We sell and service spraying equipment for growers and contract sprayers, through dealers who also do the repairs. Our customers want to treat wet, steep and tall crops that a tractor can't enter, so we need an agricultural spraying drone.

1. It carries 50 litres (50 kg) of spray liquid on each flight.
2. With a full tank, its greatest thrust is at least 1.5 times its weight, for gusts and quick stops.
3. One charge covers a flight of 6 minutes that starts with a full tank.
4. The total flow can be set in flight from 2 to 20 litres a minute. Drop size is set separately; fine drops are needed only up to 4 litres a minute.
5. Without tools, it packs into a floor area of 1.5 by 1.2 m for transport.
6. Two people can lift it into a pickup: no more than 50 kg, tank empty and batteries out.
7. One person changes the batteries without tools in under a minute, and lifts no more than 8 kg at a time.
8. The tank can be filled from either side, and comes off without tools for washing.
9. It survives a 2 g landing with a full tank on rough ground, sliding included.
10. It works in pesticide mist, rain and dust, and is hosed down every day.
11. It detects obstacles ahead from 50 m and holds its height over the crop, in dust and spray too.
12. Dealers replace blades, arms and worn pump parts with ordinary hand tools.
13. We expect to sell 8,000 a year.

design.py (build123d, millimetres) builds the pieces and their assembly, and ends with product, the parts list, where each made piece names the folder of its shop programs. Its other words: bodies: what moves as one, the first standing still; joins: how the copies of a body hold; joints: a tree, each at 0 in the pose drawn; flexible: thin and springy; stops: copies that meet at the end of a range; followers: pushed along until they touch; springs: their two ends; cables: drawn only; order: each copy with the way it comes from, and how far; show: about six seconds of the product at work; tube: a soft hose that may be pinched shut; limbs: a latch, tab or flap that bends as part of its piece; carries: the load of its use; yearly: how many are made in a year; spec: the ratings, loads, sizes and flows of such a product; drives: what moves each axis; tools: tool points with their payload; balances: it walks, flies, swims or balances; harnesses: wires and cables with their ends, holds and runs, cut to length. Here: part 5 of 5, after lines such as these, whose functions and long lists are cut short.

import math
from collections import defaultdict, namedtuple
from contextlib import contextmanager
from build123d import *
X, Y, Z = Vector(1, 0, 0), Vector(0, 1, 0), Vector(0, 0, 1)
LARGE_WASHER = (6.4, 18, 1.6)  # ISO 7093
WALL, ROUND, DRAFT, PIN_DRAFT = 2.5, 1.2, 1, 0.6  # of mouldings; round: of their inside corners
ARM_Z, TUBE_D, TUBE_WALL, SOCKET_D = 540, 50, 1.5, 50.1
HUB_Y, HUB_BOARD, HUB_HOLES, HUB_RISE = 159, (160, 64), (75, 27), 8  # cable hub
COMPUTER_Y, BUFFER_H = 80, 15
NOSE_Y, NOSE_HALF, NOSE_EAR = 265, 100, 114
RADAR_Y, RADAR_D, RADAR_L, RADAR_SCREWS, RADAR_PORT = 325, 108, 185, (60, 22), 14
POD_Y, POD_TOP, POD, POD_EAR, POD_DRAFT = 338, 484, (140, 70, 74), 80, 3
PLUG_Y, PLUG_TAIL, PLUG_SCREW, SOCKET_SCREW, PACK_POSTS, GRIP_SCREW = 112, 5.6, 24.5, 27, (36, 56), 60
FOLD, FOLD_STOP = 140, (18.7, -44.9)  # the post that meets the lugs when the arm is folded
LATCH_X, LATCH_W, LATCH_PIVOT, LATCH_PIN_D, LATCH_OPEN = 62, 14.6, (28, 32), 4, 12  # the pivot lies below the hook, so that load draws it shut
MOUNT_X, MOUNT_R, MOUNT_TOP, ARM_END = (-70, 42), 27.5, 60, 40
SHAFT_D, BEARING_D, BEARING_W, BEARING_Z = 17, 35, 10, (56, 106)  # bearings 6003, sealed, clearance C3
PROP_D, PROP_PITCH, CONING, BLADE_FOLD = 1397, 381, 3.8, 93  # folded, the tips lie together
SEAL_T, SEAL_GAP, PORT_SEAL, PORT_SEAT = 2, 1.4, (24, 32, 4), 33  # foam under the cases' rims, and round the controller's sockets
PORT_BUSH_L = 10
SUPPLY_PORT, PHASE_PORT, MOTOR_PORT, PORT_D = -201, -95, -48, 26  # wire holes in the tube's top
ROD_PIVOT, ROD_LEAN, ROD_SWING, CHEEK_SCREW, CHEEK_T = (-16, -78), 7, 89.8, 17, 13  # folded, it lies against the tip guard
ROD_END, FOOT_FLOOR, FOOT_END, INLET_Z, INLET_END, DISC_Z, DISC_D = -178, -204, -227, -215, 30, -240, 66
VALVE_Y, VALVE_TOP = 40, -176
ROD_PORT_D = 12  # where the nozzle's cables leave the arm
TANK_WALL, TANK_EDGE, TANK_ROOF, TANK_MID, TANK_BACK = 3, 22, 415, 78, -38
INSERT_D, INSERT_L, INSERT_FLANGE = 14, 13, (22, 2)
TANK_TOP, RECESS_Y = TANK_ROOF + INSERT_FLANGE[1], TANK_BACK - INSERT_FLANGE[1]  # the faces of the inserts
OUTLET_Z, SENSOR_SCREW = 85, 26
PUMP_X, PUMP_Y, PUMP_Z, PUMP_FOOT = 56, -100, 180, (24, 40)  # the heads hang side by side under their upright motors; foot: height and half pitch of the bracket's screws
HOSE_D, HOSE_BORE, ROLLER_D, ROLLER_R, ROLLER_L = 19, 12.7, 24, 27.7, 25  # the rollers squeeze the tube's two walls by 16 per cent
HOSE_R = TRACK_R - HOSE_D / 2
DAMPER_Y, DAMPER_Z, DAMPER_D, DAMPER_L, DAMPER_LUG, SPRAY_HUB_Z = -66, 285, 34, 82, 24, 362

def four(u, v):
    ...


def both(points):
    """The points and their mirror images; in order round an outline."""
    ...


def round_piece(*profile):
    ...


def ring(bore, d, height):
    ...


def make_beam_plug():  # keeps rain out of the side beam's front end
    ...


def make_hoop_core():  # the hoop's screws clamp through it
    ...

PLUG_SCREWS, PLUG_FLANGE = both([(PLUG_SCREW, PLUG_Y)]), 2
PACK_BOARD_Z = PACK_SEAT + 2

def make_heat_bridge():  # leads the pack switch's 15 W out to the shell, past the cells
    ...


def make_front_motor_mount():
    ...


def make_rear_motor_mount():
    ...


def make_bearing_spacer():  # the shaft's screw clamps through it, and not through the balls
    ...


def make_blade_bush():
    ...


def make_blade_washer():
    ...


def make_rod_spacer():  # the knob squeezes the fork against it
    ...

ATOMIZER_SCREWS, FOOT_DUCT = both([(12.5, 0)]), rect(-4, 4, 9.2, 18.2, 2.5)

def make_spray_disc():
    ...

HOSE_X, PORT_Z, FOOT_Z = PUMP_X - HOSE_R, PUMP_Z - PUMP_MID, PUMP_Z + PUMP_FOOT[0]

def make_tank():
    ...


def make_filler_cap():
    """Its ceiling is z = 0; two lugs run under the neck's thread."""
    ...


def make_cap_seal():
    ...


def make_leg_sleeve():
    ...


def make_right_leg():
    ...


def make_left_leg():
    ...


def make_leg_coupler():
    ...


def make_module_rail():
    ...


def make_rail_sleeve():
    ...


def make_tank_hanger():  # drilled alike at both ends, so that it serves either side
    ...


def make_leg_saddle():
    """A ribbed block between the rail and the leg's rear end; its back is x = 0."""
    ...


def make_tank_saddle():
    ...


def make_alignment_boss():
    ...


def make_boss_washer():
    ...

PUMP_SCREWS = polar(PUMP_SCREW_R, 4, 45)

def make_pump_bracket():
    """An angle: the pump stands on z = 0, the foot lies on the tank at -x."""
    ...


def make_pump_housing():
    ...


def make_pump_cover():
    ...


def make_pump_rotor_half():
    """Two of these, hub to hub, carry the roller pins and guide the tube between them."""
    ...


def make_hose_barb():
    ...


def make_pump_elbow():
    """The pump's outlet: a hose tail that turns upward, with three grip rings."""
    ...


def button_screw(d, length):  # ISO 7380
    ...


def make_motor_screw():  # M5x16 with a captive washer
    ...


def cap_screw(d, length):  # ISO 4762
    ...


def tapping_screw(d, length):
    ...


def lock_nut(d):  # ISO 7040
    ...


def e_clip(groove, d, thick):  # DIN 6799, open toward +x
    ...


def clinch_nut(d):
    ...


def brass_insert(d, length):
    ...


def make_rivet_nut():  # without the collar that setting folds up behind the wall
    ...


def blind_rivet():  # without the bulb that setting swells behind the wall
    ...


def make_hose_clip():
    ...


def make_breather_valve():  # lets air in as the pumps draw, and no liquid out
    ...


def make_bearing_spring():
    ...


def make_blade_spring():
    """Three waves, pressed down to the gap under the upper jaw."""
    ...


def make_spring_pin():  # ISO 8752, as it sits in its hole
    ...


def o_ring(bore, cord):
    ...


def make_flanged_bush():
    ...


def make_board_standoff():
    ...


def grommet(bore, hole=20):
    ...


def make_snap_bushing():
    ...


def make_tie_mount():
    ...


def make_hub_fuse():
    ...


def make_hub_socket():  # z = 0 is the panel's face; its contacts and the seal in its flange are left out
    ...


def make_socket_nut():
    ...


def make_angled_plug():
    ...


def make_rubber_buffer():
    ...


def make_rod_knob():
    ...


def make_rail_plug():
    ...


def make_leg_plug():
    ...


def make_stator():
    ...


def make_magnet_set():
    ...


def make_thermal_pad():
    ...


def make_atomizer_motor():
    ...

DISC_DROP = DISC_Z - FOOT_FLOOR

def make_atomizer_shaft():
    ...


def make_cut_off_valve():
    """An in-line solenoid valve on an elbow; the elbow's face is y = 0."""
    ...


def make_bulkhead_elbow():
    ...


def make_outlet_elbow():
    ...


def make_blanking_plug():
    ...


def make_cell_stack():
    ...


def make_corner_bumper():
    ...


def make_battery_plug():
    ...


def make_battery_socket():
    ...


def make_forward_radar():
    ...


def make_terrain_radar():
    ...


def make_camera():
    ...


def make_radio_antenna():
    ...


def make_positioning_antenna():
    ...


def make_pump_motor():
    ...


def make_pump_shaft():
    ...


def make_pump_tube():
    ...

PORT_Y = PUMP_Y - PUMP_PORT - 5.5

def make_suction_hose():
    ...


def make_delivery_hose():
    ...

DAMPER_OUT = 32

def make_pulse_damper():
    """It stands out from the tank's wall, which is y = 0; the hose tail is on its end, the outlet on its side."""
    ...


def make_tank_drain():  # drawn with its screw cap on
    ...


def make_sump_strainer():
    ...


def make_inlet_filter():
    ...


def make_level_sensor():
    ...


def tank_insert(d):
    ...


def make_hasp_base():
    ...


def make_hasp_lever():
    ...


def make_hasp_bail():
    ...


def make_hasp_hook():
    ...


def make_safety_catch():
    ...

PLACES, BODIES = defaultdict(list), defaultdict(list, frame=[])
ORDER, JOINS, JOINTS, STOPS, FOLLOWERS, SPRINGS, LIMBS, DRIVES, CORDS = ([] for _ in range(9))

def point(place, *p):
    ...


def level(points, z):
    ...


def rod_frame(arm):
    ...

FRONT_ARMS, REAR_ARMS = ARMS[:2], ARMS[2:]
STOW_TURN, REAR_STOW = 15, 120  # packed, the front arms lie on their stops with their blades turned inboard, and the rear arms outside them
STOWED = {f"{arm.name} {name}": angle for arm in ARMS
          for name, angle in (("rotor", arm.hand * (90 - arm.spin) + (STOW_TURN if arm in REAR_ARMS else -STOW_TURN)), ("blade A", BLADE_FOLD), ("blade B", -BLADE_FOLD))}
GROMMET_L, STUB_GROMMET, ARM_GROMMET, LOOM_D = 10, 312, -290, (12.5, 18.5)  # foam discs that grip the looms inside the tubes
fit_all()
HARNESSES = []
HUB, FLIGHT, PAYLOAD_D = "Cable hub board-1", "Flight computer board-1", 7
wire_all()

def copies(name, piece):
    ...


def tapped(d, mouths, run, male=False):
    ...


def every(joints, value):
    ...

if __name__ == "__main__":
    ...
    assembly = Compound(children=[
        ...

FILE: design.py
        *copies("Spray disc", make_spray_disc()),  # Spray disc
        *copies("Tank", make_tank()),  # Tank
        *copies("Filler cap", make_filler_cap()),  # Filler cap
        *copies("Cap seal", make_cap_seal()),  # Cap seal
        *copies("Right leg", make_right_leg()),  # Right leg
        *copies("Left leg", make_left_leg()),  # Left leg
        *copies("Leg coupler", make_leg_coupler()),  # Leg coupler
        *copies("Module rail", make_module_rail()),  # Module rail
        *copies("Leg saddle", make_leg_saddle()),  # Leg saddle
        *copies("Tank saddle", make_tank_saddle()),  # Tank saddle
        *copies("Alignment boss", make_alignment_boss()),  # Alignment boss
        *copies("Boss washer", make_boss_washer()),  # Boss washer
        *copies("Pump bracket", make_pump_bracket()),  # Pump bracket
        *copies("Pump housing", make_pump_housing()),  # Pump housing
        *copies("Pump cover", make_pump_cover()),  # Pump cover
        *copies("Pump rotor half", make_pump_rotor_half()),  # Pump rotor half
        *copies("Pump elbow", make_pump_elbow()),  # Pump elbow
        *copies("Hose barb", make_hose_barb()),  # Hose barb
        *copies("Front motor mount", make_front_motor_mount()),  # Front motor mount
        *copies("Rear motor mount", make_rear_motor_mount()),  # Rear motor mount
        *copies("Tank hanger", make_tank_hanger()),  # Tank hanger
        *copies("Leg sleeve", make_leg_sleeve()),  # Leg sleeve
        *copies("Rail sleeve", make_rail_sleeve()),  # Rail sleeve
        *copies("Rod spacer", make_rod_spacer()),  # Rod spacer
        *copies("Heat bridge", make_heat_bridge()),  # Heat bridge
        *copies("Hoop core", make_hoop_core()),  # Hoop core
        *copies("Beam plug", make_beam_plug()),  # Beam plug
        *copies("Bearing spacer", make_bearing_spacer()),  # Bearing spacer
        *copies("Blade bush", make_blade_bush()),  # Blade bush

        *copies("Blade washer", make_blade_washer()),  # Blade washer
        *copies("Stator", make_stator()),  # Stator
        *copies("Magnet set", make_magnet_set()),  # Magnet set
        *copies("Bearing outer ring", ring(22.9, BEARING_D, BEARING_W)),  # Bearing outer ring
        *copies("Bearing inner ring", ring(SHAFT_D, 22.8, BEARING_W)),  # Bearing inner ring
        *copies("Bearing spring", make_bearing_spring()),  # Bearing spring
        *copies("Shaft retainer", ring(8.4, 21, 3)),  # Shaft retainer
        *copies("Flanged bush", make_flanged_bush()),  # Flanged bush
        *copies("Thermal pad", make_thermal_pad()),  # Thermal pad
        *copies("Tie mount", make_tie_mount()),  # Tie mount
        *copies("Small loom grommet", ring(LOOM_D[0], TUBE_D - 2 * TUBE_WALL, GROMMET_L)),  # Small loom grommet
        *copies("Large loom grommet", ring(LOOM_D[1], TUBE_D - 2 * TUBE_WALL, GROMMET_L)),  # Large loom grommet
        *copies("Snap bushing", make_snap_bushing()),  # Snap bushing
        *copies("Cable sleeve", ring(10.6, ROD_PORT_D + 0.1, 16)),  # Cable sleeve
        *copies("Cable grommet", grommet(PAYLOAD_D)),  # Cable grommet
        *copies("Hose grommet", grommet(11)),  # Hose grommet
        *copies("Atomizer motor", make_atomizer_motor()),  # Atomizer motor
        *copies("Atomizer shaft", make_atomizer_shaft()),  # Atomizer shaft
        *copies("Cut off valve", make_cut_off_valve()),  # Cut off valve
        *copies("Bulkhead elbow", make_bulkhead_elbow()),  # Bulkhead elbow
        *copies("Outlet elbow", make_outlet_elbow()),  # Outlet elbow
        *copies("Elbow seal", o_ring(7, 1.5)),  # Elbow seal
        *copies("Blanking plug", make_blanking_plug()),  # Blanking plug
        *copies("Rod knob", make_rod_knob()),  # Rod knob
        *copies("Cell stack", make_cell_stack()),  # Cell stack
        *copies("Battery plug", make_battery_plug()),  # Battery plug
        *copies("Battery socket", make_battery_socket()),  # Battery socket
        *copies("Corner bumper", make_corner_bumper()),  # Corner bumper
        *copies("Forward radar", make_forward_radar()),  # Forward radar
        *copies("Terrain radar", make_terrain_radar()),  # Terrain radar
        *copies("Camera", make_camera()),  # Camera
        *copies("Radio antenna", make_radio_antenna()),  # Radio antenna
        *copies("Positioning antenna", make_positioning_antenna()),  # Positioning antenna
        *copies("Rubber buffer", make_rubber_buffer()),  # Rubber buffer
        *copies("Board standoff", make_board_standoff()),  # Board standoff
        *copies("Hub fuse", make_hub_fuse()),  # Hub fuse
        *copies("Payload socket", make_hub_socket()),  # Payload socket
        *copies("Hub socket", make_hub_socket()),  # Hub socket
        *copies("Socket nut", make_socket_nut()),  # Socket nut
        *copies("Payload plug", make_angled_plug()),  # Payload plug
        *copies("Hub plug", make_angled_plug()),  # Hub plug
        *copies("Pump motor", make_pump_motor()),  # Pump motor
        *copies("Pump shaft", make_pump_shaft()),  # Pump shaft
        *copies("Pump roller", ring(6.05, ROLLER_D, ROLLER_L)),  # Pump roller
        *copies("Roller pin", round_piece((0, 0), (2.6, 0), (3, 0.6), (3, 31.4), (2.6, 32), (0, 32))),  # Roller pin
        *copies("Spring pin", make_spring_pin()),  # Spring pin
        *copies("Pump tube", make_pump_tube()),  # Pump tube
        *copies("Suction hose", make_suction_hose()),  # Suction hose
        *copies("Delivery hose", make_delivery_hose()),  # Delivery hose
        *copies("Pulse damper", make_pulse_damper()),  # Pulse damper
        *copies("Tank drain", make_tank_drain()),  # Tank drain
        *copies("Sump strainer", make_sump_strainer()),  # Sump strainer
        *copies("Inlet filter", make_inlet_filter()),  # Inlet filter
        *copies("Level sensor", make_level_sensor()),  # Level sensor
        *copies("Tank insert M6", tank_insert(6)),  # Tank insert M6
        *copies("Tank insert M4", tank_insert(4)),  # Tank insert M4
        *copies("Rail plug", make_rail_plug()),  # Rail plug
        *copies("Leg plug", make_leg_plug()),  # Leg plug
        *copies("Hasp base", make_hasp_base()),  # Hasp base
        *copies("Hasp lever", make_hasp_lever()),  # Hasp lever
        *copies("Hasp bail", make_hasp_bail()),  # Hasp bail
        *copies("Hasp hook", make_hasp_hook()),  # Hasp hook
        *copies("Safety catch", make_safety_catch()),  # Safety catch
        *copies("Clip 7", e_clip(7, 14, 0.9)),  # Clip 7
        *copies("Clip 3.2", e_clip(3.2, 7, 0.6)),  # Clip 3.2
        *copies("Blade spring", make_blade_spring()),  # Blade spring
        *copies("Button screw M3x6", button_screw(3, 6)),  # Button screw M3x6
        *copies("Button screw M3x8", button_screw(3, 8)),  # Button screw M3x8
        *copies("Button screw M4x8", button_screw(4, 8)),  # Button screw M4x8
        *copies("Button screw M4x10", button_screw(4, 10)),  # Button screw M4x10
        *copies("Button screw M4x12", button_screw(4, 12)),  # Button screw M4x12
        *copies("Button screw M4x20", button_screw(4, 20)),  # Button screw M4x20
        *copies("Button screw M5x8", button_screw(5, 8)),  # Button screw M5x8
        *copies("Button screw M5x10", button_screw(5, 10)),  # Button screw M5x10
        *copies("Button screw M5x22", button_screw(5, 22)),  # Button screw M5x22
        *copies("Button screw M6x12", button_screw(6, 12)),  # Button screw M6x12
        *copies("Button screw M6x40", button_screw(6, 40)),  # Button screw M6x40
        *copies("Button screw M8x16", button_screw(8, 16)),  # Button screw M8x16
        *copies("Button screw M8x35", button_screw(8, 35)),  # Button screw M8x35
        *copies("Cap screw M4x10", cap_screw(4, 10)),  # Cap screw M4x10
        *copies("Cap screw M5x14", cap_screw(5, 14)),  # Cap screw M5x14
        *copies("Cap screw M5x16", cap_screw(5, 16)),  # Cap screw M5x16
        *copies("Cap screw M5x18", cap_screw(5, 18)),  # Cap screw M5x18
        *copies("Cap screw M5x45", cap_screw(5, 45)),  # Cap screw M5x45
        *copies("Cap screw M6x110", cap_screw(6, 110)),  # Cap screw M6x110
        *copies("Tapping screw 2.9x6.5", tapping_screw(2.9, 6.5)),  # Tapping screw 2.9x6.5
        *copies("Tapping screw 2.9x13", tapping_screw(2.9, 13)),  # Tapping screw 2.9x13
        *copies("Tapping screw 3.5x9.5", tapping_screw(3.5, 9.5)),  # Tapping screw 3.5x9.5
        *copies("Tapping screw 3.5x13", tapping_screw(3.5, 13)),  # Tapping screw 3.5x13
        *copies("Tapping screw 4.2x16", tapping_screw(4.2, 16)),  # Tapping screw 4.2x16
        *copies("Tapping screw 4.2x22", tapping_screw(4.2, 22)),  # Tapping screw 4.2x22
        *copies("Lock nut M5", lock_nut(5)),  # Lock nut M5
        *copies("Lock nut M6", lock_nut(6)),  # Lock nut M6
        *copies("Lock nut M8", lock_nut(8)),  # Lock nut M8
        *copies("Large washer M6", ring(*LARGE_WASHER)),  # Large washer M6
        *copies("Clinch nut M4", clinch_nut(4)),  # Clinch nut M4
        *copies("Clinch nut M5", clinch_nut(5)),  # Clinch nut M5
        *copies("Brass insert M3", brass_insert(3, 3)),  # Brass insert M3
        *copies("Brass insert M4", brass_insert(4, 8)),  # Brass insert M4
        *copies("Brass insert M5", brass_insert(5, 8)),  # Brass insert M5
        *copies("Brass insert M10", brass_insert(10, 10)),  # Brass insert M10
        *copies("Rivet nut", make_rivet_nut()),  # Rivet nut
        *copies("Blind rivet", blind_rivet()),  # Blind rivet
        *copies("Hook rivet", blind_rivet()),  # Hook rivet
        *copies("Motor screw", make_motor_screw()),  # Motor screw
        *copies("Hose clip", make_hose_clip()),  # Hose clip
        *copies("Breather valve", make_breather_valve()),  # Breather valve
        *copies("Antenna grommet", grommet(5, 9)),  # Antenna grommet
        *copies("Sensor sleeve", ring(12.6, 14.1, 10)),  # Sensor sleeve
        *copies("Port bush", ring(PORT_D - 1.6, PORT_D + 0.1, PORT_BUSH_L)),  # Port bush
        *copies("Phase grommet", ring(15.6, PORT_D + 0.1, PORT_BUSH_L)),  # Phase grommet
        *copies("Port seal", ring(*PORT_SEAL)),  # Port seal
    ])

ANODISED, BLACK_METAL, BLACK_PLASTIC, RED_PLASTIC = "#1d1e20 anodised", "#1d1e20 paint", "#1b1b1d plastic", "#d0202f plastic"
STAINLESS = {"material": "stainless steel 304", "finish": "stainless steel"}
MOTOR = "frameless brushless outrunner motor 136 x 27, 36 slots, 42 magnets, 78 KV, 48 V 4000 W"
ATOMIZER = "sealed brushless motor 35 x 42 with driver and lip seal, 48 V 150 W, 16000 rpm"
PUMP_DRIVE = "brushless planetary gear motor 52 mm with driver, 12 to 1, 48 V 150 W, 560 rpm, 2.1 N m"
HASP = "toggle latch 90 x 46, wire bail, swivel safety catch with sprung detent, stainless, 2500 N, with driver holes"
NOZZLE = rod_frame(REAR_ARMS[0])
PASSAGES = [([HOSE_X, RECESS_Y + 44, OUTLET_Z], [HOSE_X, PORT_Y, PORT_Z]), ([PUMP_X + HOSE_R, PORT_Y, PORT_Z], [HOSE_X + DAMPER_OUT - 2, DAMPER_Y, DAMPER_Z]),
            (point(NOZZLE, 0, VALVE_Y + 1, VALVE_TOP - 2), point(NOZZLE, 0, 14, FOOT_END + 4))]  # sump to pump, pump to the arm's hose, valve to disc

product = {
    "name": "Agricultural spraying drone",
    "yearly": 8000,  # an estimate
    "pieces": {
        "Lower deck": {"folder": "lower_deck", "material": "aluminium 6061-T6", "finish": ANODISED},
        "Upper deck": {"folder": "upper_deck", "material": "aluminium 6061-T6", "finish": ANODISED},
        "Side beam": {"folder": "side_beam", "material": "aluminium 6061-T6", "finish": ANODISED},
        "Side panel": {"folder": "side_panel", "material": "PA6-GF30", "finish": BLACK_PLASTIC},
        "Rear beam": {"folder": "rear_beam", "material": "aluminium 6061-T6", "finish": ANODISED},
        "Front beam": {"folder": "front_beam", "material": "aluminium 6061-T6", "finish": ANODISED},
        "Arm root": {"folder": "arm_root", "material": "aluminium 6061-T6", "finish": ANODISED},
        "Root cap": {"folder": "root_cap", "material": "PA6-GF30", "finish": BLACK_PLASTIC},
        "Stub tube": {"folder": "stub_tube", "material": "aluminium 6061-T6", "finish": ANODISED},
        "Bus insulator": {"folder": "bus_insulator", "material": "PA6-GF30 V0", "finish": BLACK_PLASTIC},
        "Busbar": {"folder": "busbar", "material": "copper", "finish": "copper"},
        "Cable hub board": {"folder": "cable_hub_board", "material": "FR4", "finish": "green plastic"},
        "Flight computer board": {"folder": "flight_computer_board", "material": "FR4", "finish": "green plastic"},
        "Spray hub board": {"folder": "spray_hub_board", "material": "FR4", "finish": "green plastic"},
        "Case tray": {"folder": "case_tray", "material": "PA6-GF30 V0", "finish": BLACK_PLASTIC},
        "Case lid": {"folder": "case_lid", "material": "aluminium A380", "finish": BLACK_METAL},
        "Spray hub lid": {"folder": "spray_hub_lid", "material": "PA6-GF30 V0", "finish": BLACK_PLASTIC},
        "Spray hub seal": {"folder": "spray_hub_seal", "material": "foam", "finish": "black rubber"},
        "Head cover": {"folder": "head_cover", "material": "ASA", "finish": RED_PLASTIC},
        "Cover seal": {"folder": "cover_seal", "material": "foam", "finish": "black rubber"},
        "Handle half": {"folder": "handle_half", "material": "PA6-GF30", "finish": BLACK_PLASTIC},
        "Nose": {"folder": "nose", "material": "PA6-GF30", "finish": BLACK_PLASTIC},
        "Sensor pod": {"folder": "sensor_pod", "material": "ASA", "finish": BLACK_PLASTIC},
        "Guard hoop": {"folder": "guard_hoop", "material": "aluminium 6061-T6", "finish": BLACK_METAL},
        "Battery bay": {"folder": "battery_bay", "material": "PA6-GF30", "finish": BLACK_PLASTIC},
        "Battery catch": {"folder": "battery_catch", "material": "acetal (POM)", "finish": BLACK_PLASTIC},
        "Tail cover": {"folder": "tail_cover", "material": "PA6-GF30", "finish": BLACK_PLASTIC},
        "Battery shell": {"folder": "battery_shell", "material": "aluminium 6063-T6", "finish": "anodised aluminium"},
        "Battery foot": {"folder": "battery_foot", "material": "PC-ABS V0", "finish": BLACK_PLASTIC},
        "Battery head": {"folder": "battery_head", "material": "PC-ABS V0", "finish": "#8d9094 plastic"},
        "Battery grip": {"folder": "battery_grip", "material": "PA6-GF30", "finish": BLACK_PLASTIC},
        "Battery key": {"folder": "battery_key", "material": "TPE", "finish": "#e4e6e3 plastic"},
        "Battery board": {"folder": "battery_board", "material": "FR4", "finish": "green plastic"},
        "Hinge body": {"folder": "hinge_body", "material": "aluminium A380", "finish": BLACK_METAL},
        "Knuckle": {"folder": "knuckle", "material": "aluminium A380", "finish": BLACK_METAL},
        "Fold pad": {"folder": "fold_pad", "material": "rubber EPDM", "finish": "black rubber"},
        "Arm latch": {"folder": "arm_latch", "material": "aluminium A380", "finish": "#d0202f paint"},
        "Latch spring": {"folder": "latch_spring", "material": "stainless steel 304", "finish": "stainless steel"},
        "Hinge pin": {"folder": "hinge_pin", "material": "stainless steel 420", "finish": "stainless steel"},
        "Teeter pin": {"folder": "teeter_pin", "material": "stainless steel 304", "finish": "stainless steel"},
        "Latch pin": {"folder": "latch_pin", "material": "stainless steel 304", "finish": "stainless steel"},
        "Arm tube": {"folder": "arm_tube", "material": "aluminium 6061-T6", "finish": ANODISED},
        "Arm plug": {"folder": "arm_plug", "material": "foam", "finish": "black rubber"},
        "Motor base": {"folder": "motor_base", "material": "aluminium A380", "finish": BLACK_METAL},
        "Motor bell": {"folder": "motor_bell", "material": "aluminium A380", "finish": BLACK_METAL},
        "Magnet ring": {"folder": "magnet_ring", "material": "mild steel S235", "finish": BLACK_METAL},
        "Motor shaft": {"folder": "motor_shaft", "material": "stainless steel 420", "finish": "stainless steel"},
        "Rotor hub": {"folder": "rotor_hub", "material": "aluminium 6061-T6", "finish": BLACK_METAL},
        "Teeter pad": {"folder": "teeter_pad", "material": "rubber EPDM", "finish": "black rubber"},
        "Blade yoke": {"folder": "blade_yoke", "material": "aluminium 6061-T6", "finish": ANODISED},
        "Anticlockwise spar": {"folder": "anticlockwise_spar", "material": "PA6-GF30", "finish": "#2b2d33 plastic"},
        "Clockwise spar": {"folder": "clockwise_spar", "material": "PA6-GF30", "finish": "#2b2d33 plastic"},
        "Anticlockwise blade": {"folder": "anticlockwise_blade", "material": "PA6-GF30", "finish": "#2b2d33 plastic"},
        "Clockwise blade": {"folder": "clockwise_blade", "material": "PA6-GF30", "finish": "#2b2d33 plastic"},
        "Controller saddle": {"folder": "controller_saddle", "material": "PA6-GF30 V0", "finish": BLACK_PLASTIC},
        "Controller strap": {"folder": "controller_strap", "material": "PA6-GF30", "finish": BLACK_PLASTIC},
        "Controller case": {"folder": "controller_case", "material": "aluminium A380", "finish": BLACK_METAL},
        "Controller seal": {"folder": "controller_seal", "material": "foam", "finish": "black rubber"},
        "Lamp lens": {"folder": "lamp_lens", "material": "PC", "finish": "#f0f0ec plastic"},
        "Controller board": {"folder": "controller_board", "material": "FR4", "finish": "green plastic"},
        "Guard back": {"folder": "guard_back", "material": "PA6-GF30", "finish": BLACK_PLASTIC},
        "Tip guard": {"folder": "tip_guard", "material": "TPE", "finish": RED_PLASTIC},
        "Rod cheek": {"folder": "rod_cheek", "material": "PA6-GF30", "finish": BLACK_PLASTIC},
        "Nozzle rod": {"folder": "nozzle_rod", "material": "PA6-GF30", "finish": BLACK_PLASTIC},
        "Nozzle foot": {"folder": "nozzle_foot", "material": "PP-GF30", "finish": BLACK_PLASTIC},
        "Spray disc": {"folder": "spray_disc", "material": "acetal (POM)", "finish": BLACK_PLASTIC},
        "Tank": {"folder": "tank", "material": "HDPE", "finish": "#eeeeea plastic"},
        "Filler cap": {"folder": "filler_cap", "material": "PP", "finish": "#3a3a3a plastic"},
        "Cap seal": {"folder": "cap_seal", "material": "rubber EPDM", "finish": "black rubber"},
        "Right leg": {"folder": "right_leg", "material": "aluminium 6061-T6", "finish": BLACK_METAL},  # both legs: 6061-T62, which is T6 reached from annealed tube
        "Left leg": {"folder": "left_leg", "material": "aluminium 6061-T6", "finish": BLACK_METAL},
        "Leg coupler": {"folder": "leg_coupler", "material": "aluminium 6061-T6", "finish": ANODISED},
        "Module rail": {"folder": "module_rail", "material": "aluminium 6061-T6", "finish": ANODISED},
        "Leg saddle": {"folder": "leg_saddle", "material": "PA6-GF30", "finish": BLACK_PLASTIC},
        "Tank saddle": {"folder": "tank_saddle", "material": "PA6-GF30", "finish": BLACK_PLASTIC},
        "Alignment boss": {"folder": "alignment_boss", "material": "PA6-GF30", "finish": BLACK_PLASTIC},
        "Boss washer": {"folder": "boss_washer", "material": "rubber EPDM", "finish": "black rubber"},
        "Pump bracket": {"folder": "pump_bracket", "material": "aluminium 5052-H32", "finish": ANODISED},
        "Pump housing": {"folder": "pump_housing", "material": "PA6-GF30", "finish": BLACK_PLASTIC},
        "Pump cover": {"folder": "pump_cover", "material": "PA6-GF30", "finish": BLACK_PLASTIC},
        "Pump rotor half": {"folder": "pump_rotor_half", "material": "PA6-GF30", "finish": BLACK_PLASTIC},
        "Pump elbow": {"folder": "pump_elbow", "material": "PP", "finish": BLACK_PLASTIC},
        "Hose barb": {"folder": "hose_barb", "material": "PP", "finish": BLACK_PLASTIC},
        "Front motor mount": {"folder": "front_motor_mount", "material": "aluminium 6061-T6", "finish": ANODISED},
        "Rear motor mount": {"folder": "rear_motor_mount", "material": "aluminium 6061-T6", "finish": ANODISED},
        "Tank hanger": {"folder": "tank_hanger", "material": "aluminium 6061-T6", "finish": ANODISED},
        "Leg sleeve": {"folder": "leg_sleeve", "material": "aluminium 6061-T6", "finish": ANODISED},
        "Rail sleeve": {"folder": "rail_sleeve", "material": "aluminium 6061-T6", "finish": ANODISED},
        "Rod spacer": {"folder": "rod_spacer", "material": "aluminium 6061-T6", "finish": ANODISED},
        "Heat bridge": {"folder": "heat_bridge", "material": "aluminium 6061-T6", "finish": ANODISED},
        "Hoop core": {"folder": "hoop_core", "material": "aluminium 6061-T6", "finish": "aluminium"},
        "Beam plug": {"folder": "beam_plug", "material": "rubber EPDM", "finish": "black rubber"},
        "Bearing spacer": {"folder": "bearing_spacer", "material": "stainless steel 304", "finish": "stainless steel"},
        "Blade bush": {"folder": "blade_bush", "material": "stainless steel 304", "finish": "stainless steel"},
        "Blade washer": {"folder": "blade_washer", "material": "acetal (POM)", "finish": BLACK_PLASTIC},
        "Stator": {"bought": MOTOR, "material": "copper", "finish": "copper", "grams": 1050},
        "Magnet set": {"bought": MOTOR, "material": "steel", "finish": "nickel", "grams": 190},
        "Bearing outer ring": {"bought": "BEARING 6003"},  # 2RS, C3
        "Bearing inner ring": {"bought": "BEARING 6003"},
        "Bearing spring": {"bought": "wave spring washer 29 x 34.5 x 0.4 for bearing 6003, free height 3, 100 N at 1", "material": "stainless spring steel 301", "finish": "stainless steel", "grams": 1},
        "Shaft retainer": {"bought": "thick washer 8.4 x 21 x 3, stainless", "material": "stainless steel 304", "finish": "stainless steel", "grams": 7},
        "Flanged bush": {"bought": "flanged composite bush 8 x 10 x 9.5, flange 15", "material": "bronze", "finish": "bronze", "grams": 3},
        "Thermal pad": {"bought": "soft thermal gap pad 34 x 58 x 1.5, 6 W/mK, insulating", "material": "silicone", "finish": "grey rubber", "grams": 8},
        "Tie mount": {"bought": "self-adhesive cable tie mount 19 x 19", "material": "PA6", "finish": BLACK_PLASTIC, "grams": 1},
        "Small loom grommet": {"bought": "split foam cable grommet 47 x 12.5", "material": "rubber EPDM", "finish": "black rubber", "grams": 5},
        "Large loom grommet": {"bought": "split foam cable grommet 47 x 18.5", "material": "rubber EPDM", "finish": "black rubber", "grams": 5},
        "Snap bushing": {"bought": "snap-in cable bushing 16 x 12.8", "material": "PA6", "finish": BLACK_PLASTIC, "grams": 1},
        "Cable sleeve": {"bought": "cable bush 10.6 x 12 x 16, nylon", "material": "PA6", "finish": BLACK_PLASTIC, "grams": 0.5},
        "Cable grommet": {"bought": "split grommet 20 x 7", "material": "rubber EPDM", "finish": "black rubber", "grams": 3},
        "Hose grommet": {"bought": "grommet 20 x 11", "material": "rubber EPDM", "finish": "black rubber", "grams": 2},
        "Atomizer motor": {"bought": ATOMIZER, "material": "aluminium", "finish": BLACK_METAL, "grams": 115, "threads": tapped(3, level(ATOMIZER_SCREWS, 0), Z * 6)},
        "Atomizer shaft": {"bought": ATOMIZER, "material": "stainless steel 304", "finish": "stainless steel", "grams": 25, "threads": tapped(5, [(0, 0, DISC_DROP + 0.3)], Z * -7.3, True)},
        "Cut off valve": {"bought": "in-line solenoid valve 12 V 3 W, normally shut, lifts as a relief valve at 2 bar, bore 7, on an M10 swivel elbow", "material": "stainless steel 304", "finish": "stainless steel", "grams": 55, "threads": tapped(10, [(0, 0, 0)], Y * -10, True)},
        "Bulkhead elbow": {"bought": "bulkhead elbow with hollow stud M10, bore 7, crimped on its hose", "material": "stainless steel 304", "finish": "stainless steel", "grams": 22, "threads": tapped(10, [(0, MOUNT_R - 4, 0)], Y * 9.5, True)},
        "Outlet elbow": {"bought": "swivel elbow 120 degrees, M10 to push-in 11, bore 7", "material": "stainless steel 304", "finish": "stainless steel", "grams": 26, "threads": tapped(10, [(0, MOUNT_R, 0)], Y * 6.5)},
        "Elbow seal": {"bought": "ORING 7x1.5", "material": "rubber FKM", "finish": "black rubber"},
        "Blanking plug": {"bought": "blanking plug 10.5", "material": "rubber EPDM", "finish": "black rubber", "grams": 0.6},
        "Rod knob": {"bought": "low lobed knob 28 with stainless stud M6 x 50", "material": "stainless steel 304", "finish": BLACK_PLASTIC, "grams": 18, "threads": tapped(6, [(0, 0, -30)], Z * -20, True)},
        "Cell stack": {"bought": "sealed lithium polymer cell stack 13S, 48.1 V 20 Ah 962 Wh, with 250 A fuse link, solder pins, sealing collar, insulated board posts, thermistor and balance lead", "material": "aluminium", "finish": "#2a2a2c paint", "grams": 5150, "threads": tapped(5, level(four(*PACK_POSTS), PACK_BOARD_Z), Z * -10)},
        "Battery plug": {"bought": "blind-mating blade plug 60 V 150 A (320 for seconds) with signal pins, for boards, with screw flange", "material": "brass", "finish": BLACK_PLASTIC, "grams": 45, "threads": tapped(3, level(both([(PLUG_SCREW, 0)]), PLUG_FLANGE), Z * -4.5)},
        "Battery socket": {"bought": "blind-mating blade socket 60 V 150 A (320 for seconds) with funnel, floating contacts, signal pins and leads", "material": "brass", "finish": BLACK_PLASTIC, "grams": 90},
        "Corner bumper": {"bought": "push-in rubber bumper 26 for a hole of 21", "material": "rubber EPDM", "finish": "black rubber", "grams": 3.5},
        "Forward radar": {"bought": "imaging radar 1.5 to 80 m, 12 V 12 W, CAN", "material": "PC", "finish": BLACK_PLASTIC, "grams": 620, "threads": tapped(4, [(x, NOSE_Y - RADAR_Y, z) for x, z in four(*RADAR_SCREWS)], Y * 10) + tapped(5, level(both([(POD_EAR, 0)]), POD_TOP - ARM_Z), Z * 10)},
        "Terrain radar": {"bought": "terrain radar module 12 V 2 W, CAN", "material": "PC", "finish": BLACK_PLASTIC, "grams": 70, "threads": tapped(3, level(both([(30, 0)]), 0), Z * 6)},
        "Camera": {"bought": "sealed camera module 5 V 1 W, USB", "material": "PC", "finish": BLACK_PLASTIC, "grams": 18, "threads": tapped(3, level(both([(12, 0)]), 0), Z * 6)},
        "Radio antenna": {"bought": "2.4 GHz stub antenna, M8 stud, with coax lead", "material": "PC", "finish": BLACK_PLASTIC, "grams": 28, "threads": tapped(8, [(0, 0, 0)], Z * -13, True)},
        "Positioning antenna": {"bought": "RTK GNSS antenna module with coax lead", "material": "PC", "finish": "grey plastic", "grams": 35},
        "Rubber buffer": {"bought": "rubber buffer mount 15 x 15 M4, stud 10 mm and tapped hole", "material": "rubber NR", "finish": "black rubber", "grams": 7, "threads": tapped(4, [(0, 0, 0)], Z * -10, True) + tapped(4, [(0, 0, BUFFER_H)], Z * -6.5)},
        "Board standoff": {"bought": "hexagon standoff M3 x 8, male and female", "material": "stainless steel 304", "finish": "stainless steel", "grams": 1.5, "threads": tapped(3, [(0, 0, 0)], Z * -4, True) + tapped(3, [(0, 0, HUB_RISE)], Z * -6)},
        "Hub fuse": {"bought": "bolt-down MIDI fuse 30 A 58 V, M5", "material": "copper", "finish": "nickel", "grams": 4},
        "Payload socket": {"bought": "panel socket M12 power for boards, T-coded, 4 poles, 63 V 12 A, IP67", "material": "brass", "finish": "nickel", "grams": 14, "threads": tapped(12, [(0, 0, -WALL)], Z * (WALL + 3.5), True)},
        "Hub socket": {"bought": "panel socket M12 for boards, A-coded, 4 poles, 4 A, IP67", "material": "brass", "finish": "nickel", "grams": 14, "threads": tapped(12, [(0, 0, -WALL)], Z * (WALL + 3.5), True)},
        "Socket nut": {"bought": "thin panel nut M12 x 1, nickel-plated brass", "material": "brass", "finish": "nickel", "grams": 2, "threads": tapped(12, [(0, 0, 0)], Z * 3)},
        "Payload plug": {"bought": "angled push-pull plug M12 power, T-coded, 4 poles, 63 V 12 A, IP67", "material": "PA6", "finish": BLACK_PLASTIC, "grams": 12},
        "Hub plug": {"bought": "angled push-pull plug M12, A-coded, 4 poles, 4 A, IP67", "material": "PA6", "finish": BLACK_PLASTIC, "grams": 10},
        "Pump motor": {"bought": PUMP_DRIVE, "material": "aluminium", "finish": BLACK_METAL, "grams": 480, "threads": tapped(4, level(PUMP_SCREWS, 0), Z * -9)},
        "Pump shaft": {"bought": PUMP_DRIVE, "material": "stainless steel 304", "finish": "stainless steel", "grams": 40},
        "Pump roller": {"bought": "acetal guide roller 24 x 25 with two sealed ball bearings, bore 6", "material": "acetal (POM)", "finish": "white plastic", "grams": 20},
        "Roller pin": {"bought": "ISO2338 6x32", **STAINLESS},
        "Spring pin": {"bought": "slotted spring pin 6 x 12, ISO 8752, stainless", **STAINLESS, "grams": 1.6},
        "Pump tube": {"bought": "peristaltic pump tube 19 x 12.7, TPE", "material": "TPE", "finish": "#e6dcb8 plastic", "grams": 32, "tube": HOSE_D},
        "Suction hose": {"bought": "formed silicone hose 19 x 12.7, 180 degrees, long leg", "material": "silicone", "finish": "#cfdcdc plastic", "grams": 52},
        "Delivery hose": {"bought": "formed silicone hose 19 x 12.7, 90 degrees, braided, 10 bar", "material": "silicone", "finish": "#cfdcdc plastic", "grams": 34},
        "Pulse damper": {"bought": "pulse damper 45 ml, hose tail 12.7, push-in outlet 11", "material": "PP", "finish": BLACK_PLASTIC, "grams": 45},
        "Sump strainer": {"bought": "spin-weld tank outlet, HDPE, with mesh strainer and hose tail 12.7", "material": "HDPE", "finish": BLACK_PLASTIC, "grams": 12},
        "Tank drain": {"bought": "spin-weld tank drain, HDPE, bore 18, with gasketed screw cap", "material": "HDPE", "finish": BLACK_PLASTIC, "grams": 8},
        "Inlet filter": {"bought": "tank filter basket 100 x 70 with rim", "material": "PP", "finish": "white plastic", "grams": 25},
        "Level sensor": {"bought": "capacitive level probe 300 mm, 3.3 V, with gasketed flange", "material": "PP", "finish": BLACK_PLASTIC, "grams": 70},
        "Tank insert M6": {"bought": "spin-weld tank fitting, HDPE, with blind brass insert M6", "material": "HDPE", "finish": "white plastic", "grams": 5, "threads": tapped(6, [(0, 0, 0)], Z * (1 - INSERT_L))},
        "Tank insert M4": {"bought": "spin-weld tank fitting, HDPE, with blind brass insert M4", "material": "HDPE", "finish": "white plastic", "grams": 4, "threads": tapped(4, [(0, 0, 0)], Z * (1 - INSERT_L))},
        "Rail plug": {"bought": "ribbed tube plug 50 x 30", "material": "LDPE", "finish": BLACK_PLASTIC, "grams": 6},
        "Leg plug": {"bought": "ribbed tube plug, round 30", "material": "LDPE", "finish": BLACK_PLASTIC, "grams": 4},
        "Hasp base": {"bought": HASP, "material": "stainless steel 304", "finish": "stainless steel", "grams": 48},
        "Hasp lever": {"bought": HASP, "material": "stainless steel 304", "finish": "blackened steel", "grams": 38},
        "Hasp bail": {"bought": HASP, "material": "stainless spring steel 301", "finish": "stainless steel", "grams": 13},
        "Hasp hook": {"bought": "catch plate for toggle latch 90, 30 wide, stainless, 2500 N", "material": "stainless steel 304", "finish": "stainless steel", "grams": 22},
        "Safety catch": {"bought": HASP, **STAINLESS, "grams": 3},
        "Clip 7": {"bought": "DIN6799 7", **STAINLESS, "flexible": True},
        "Clip 3.2": {"bought": "DIN6799 3.2", **STAINLESS, "flexible": True},
        "Blade spring": {"bought": "wave spring washer 12 x 18 x 0.2, for 12 mm shaft, free height 1.38, 25 N at 0.8", "material": "stainless spring steel 301", "finish": "stainless steel", "grams": 0.22, "flexible": True},
        "Button screw M3x6": {"bought": "ISO7380 M3x6", **STAINLESS},
        "Button screw M3x8": {"bought": "ISO7380 M3x8", **STAINLESS},
        "Button screw M4x8": {"bought": "ISO7380 M4x8", **STAINLESS},
        "Button screw M4x10": {"bought": "ISO7380 M4x10", **STAINLESS},
        "Button screw M4x12": {"bought": "ISO7380 M4x12", **STAINLESS},
        "Button screw M4x20": {"bought": "ISO7380 M4x20", **STAINLESS},
        "Button screw M5x8": {"bought": "ISO7380 M5x8", **STAINLESS},
        "Button screw M5x10": {"bought": "ISO7380 M5x10", **STAINLESS},
        "Button screw M5x22": {"bought": "ISO7380 M5x22", **STAINLESS},
        "Button screw M6x12": {"bought": "ISO7380 M6x12", **STAINLESS},
        "Button screw M6x40": {"bought": "ISO7380 M6x40", **STAINLESS},
        "Button screw M8x16": {"bought": "ISO7380 M8x16", **STAINLESS},
        "Button screw M8x35": {"bought": "ISO7380 M8x35", **STAINLESS},
        "Cap screw M4x10": {"bought": "ISO4762 M4x10", **STAINLESS},
        "Cap screw M5x14": {"bought": "ISO4762 M5x14", **STAINLESS},
        "Cap screw M5x16": {"bought": "ISO4762 M5x16", **STAINLESS},
        "Cap screw M5x18": {"bought": "ISO4762 M5x18", **STAINLESS},
        "Cap screw M5x45": {"bought": "ISO4762 M5x45", **STAINLESS},
        "Cap screw M6x110": {"bought": "ISO4762 M6x110", **STAINLESS},
        "Tapping screw 2.9x6.5": {"bought": "TAPPING 2.9x6.5", **STAINLESS},
        "Tapping screw 2.9x13": {"bought": "TAPPING 2.9x13", **STAINLESS},
        "Tapping screw 3.5x9.5": {"bought": "TAPPING 3.5x9.5", **STAINLESS},
        "Tapping screw 3.5x13": {"bought": "TAPPING 3.5x13", **STAINLESS},
        "Tapping screw 4.2x16": {"bought": "TAPPING 4.2x16", **STAINLESS},
        "Tapping screw 4.2x22": {"bought": "TAPPING 4.2x22", **STAINLESS},
        "Lock nut M5": {"bought": "ISO7040 M5", **STAINLESS},
        "Lock nut M6": {"bought": "ISO7040 M6", **STAINLESS},
        "Lock nut M8": {"bought": "ISO7040 M8", **STAINLESS},
        "Large washer M6": {"bought": "large washer 6.4 x 18 x 1.6, ISO 7093, stainless", **STAINLESS, "grams": 2.8},
        "Clinch nut M4": {"bought": "CLINCH M4", **STAINLESS},
        "Clinch nut M5": {"bought": "CLINCH M5", **STAINLESS},
        "Brass insert M3": {"bought": "INSERT M3x3"},
        "Brass insert M4": {"bought": "INSERT M4x8"},
        "Brass insert M5": {"bought": "INSERT M5x8"},
        "Brass insert M10": {"bought": "INSERT M10x10"},
        "Rivet nut": {"bought": "blind rivet nut M5, flat head, sheet 0.5-3, stainless", "material": "stainless steel 304", "finish": "stainless steel", "grams": 2, "threads": tapped(5, [(0, 0, -6.5)], Z * -5.5)},
        "Blind rivet": {"bought": "blind rivet 4 x 8, dome, aluminium, grip 3 to 5", "material": "aluminium", "finish": "aluminium", "grams": 0.7},
        "Hook rivet": {"bought": "blind rivet 4 x 8, dome, stainless, grip 2.5 to 4.5", "material": "stainless steel 304", "finish": "stainless steel", "grams": 1.3},
        "Motor screw": {"bought": "button head screw M5x16 with captive washer 15, stainless", "material": "stainless steel 304", "finish": "stainless steel", "grams": 4.5, "threads": tapped(5, [(0, 0, 0)], Z * -14.8, True)},
        "Hose clip": {"bought": "spring band hose clip 19, band 7 x 0.6, stainless", "material": "stainless spring steel 301", "finish": "stainless steel", "grams": 2.6},
        "Breather valve": {"bought": "umbrella valve 18, for a seat 3 thick, silicone", "material": "silicone", "finish": "black rubber", "grams": 0.5},
        "Antenna grommet": {"bought": "grommet 9 x 5", "material": "rubber EPDM", "finish": "black rubber", "grams": 0.6},
        "Sensor sleeve": {"bought": "cable bush 12.6 x 14 x 10, nylon", "material": "PA6", "finish": BLACK_PLASTIC, "grams": 0.4},
        "Port bush": {"bought": "cable bush 24.4 x 26 x 10, nylon", "material": "PA6", "finish": BLACK_PLASTIC, "grams": 0.8},
        "Phase grommet": {"bought": "split foam cable grommet 26 x 15.6", "material": "foam", "finish": "black rubber", "grams": 0.6},
        "Port seal": {"bought": "closed-cell EPDM foam washer 24 x 32 x 4, self-adhesive", "material": "foam", "finish": "black rubber", "grams": 0.5},
    },
    "bodies": BODIES, "joins": JOINS, "joints": JOINTS, "stops": STOPS, "followers": FOLLOWERS, "springs": SPRINGS, "limbs": LIMBS,
    "drives": DRIVES, "cables": CORDS, "harnesses": HARNESSES, "order": ORDER,
    "balances": True,  # it flies
    "tools": [{"on": "Tank-1", "at": [0, TANK_MID, 290], "payload_kg": 50}],
    "carries": [{"on": ["Tank-1"], "newtons": 490}],
    "spec": {"grams": 46000, "volts": 48.1, "flows": [{"of": "water", "bar": 1, "in": a, "out": b, "bore": 6} for a, b in PASSAGES],  # empty, with both batteries: an estimate
             "loads": [{"on": f"Rotor hub-{n}", "newtons": 441, "way": [0, 0, 1]} for n in (1, 4)]},  # a rotor's peak thrust
    "show": [
        {"move": {**{name: 720 + STOWED[name] for name in every("rotor", 0)}, **every("disc", 720), **every("pump", 360)}, "seconds": 3, "steady": True},
        {"move": {**every("blade A", BLADE_FOLD), **every("blade B", -BLADE_FOLD), **every("latch", LATCH_OPEN), **every("nozzle rod", ROD_SWING)}, "seconds": 1},
        {"move": {arm.name + " arm": FOLD for arm in FRONT_ARMS}, "seconds": 1.2},
        {"move": {arm.name + " arm": REAR_STOW for arm in REAR_ARMS}, "seconds": 1},
    ],
}
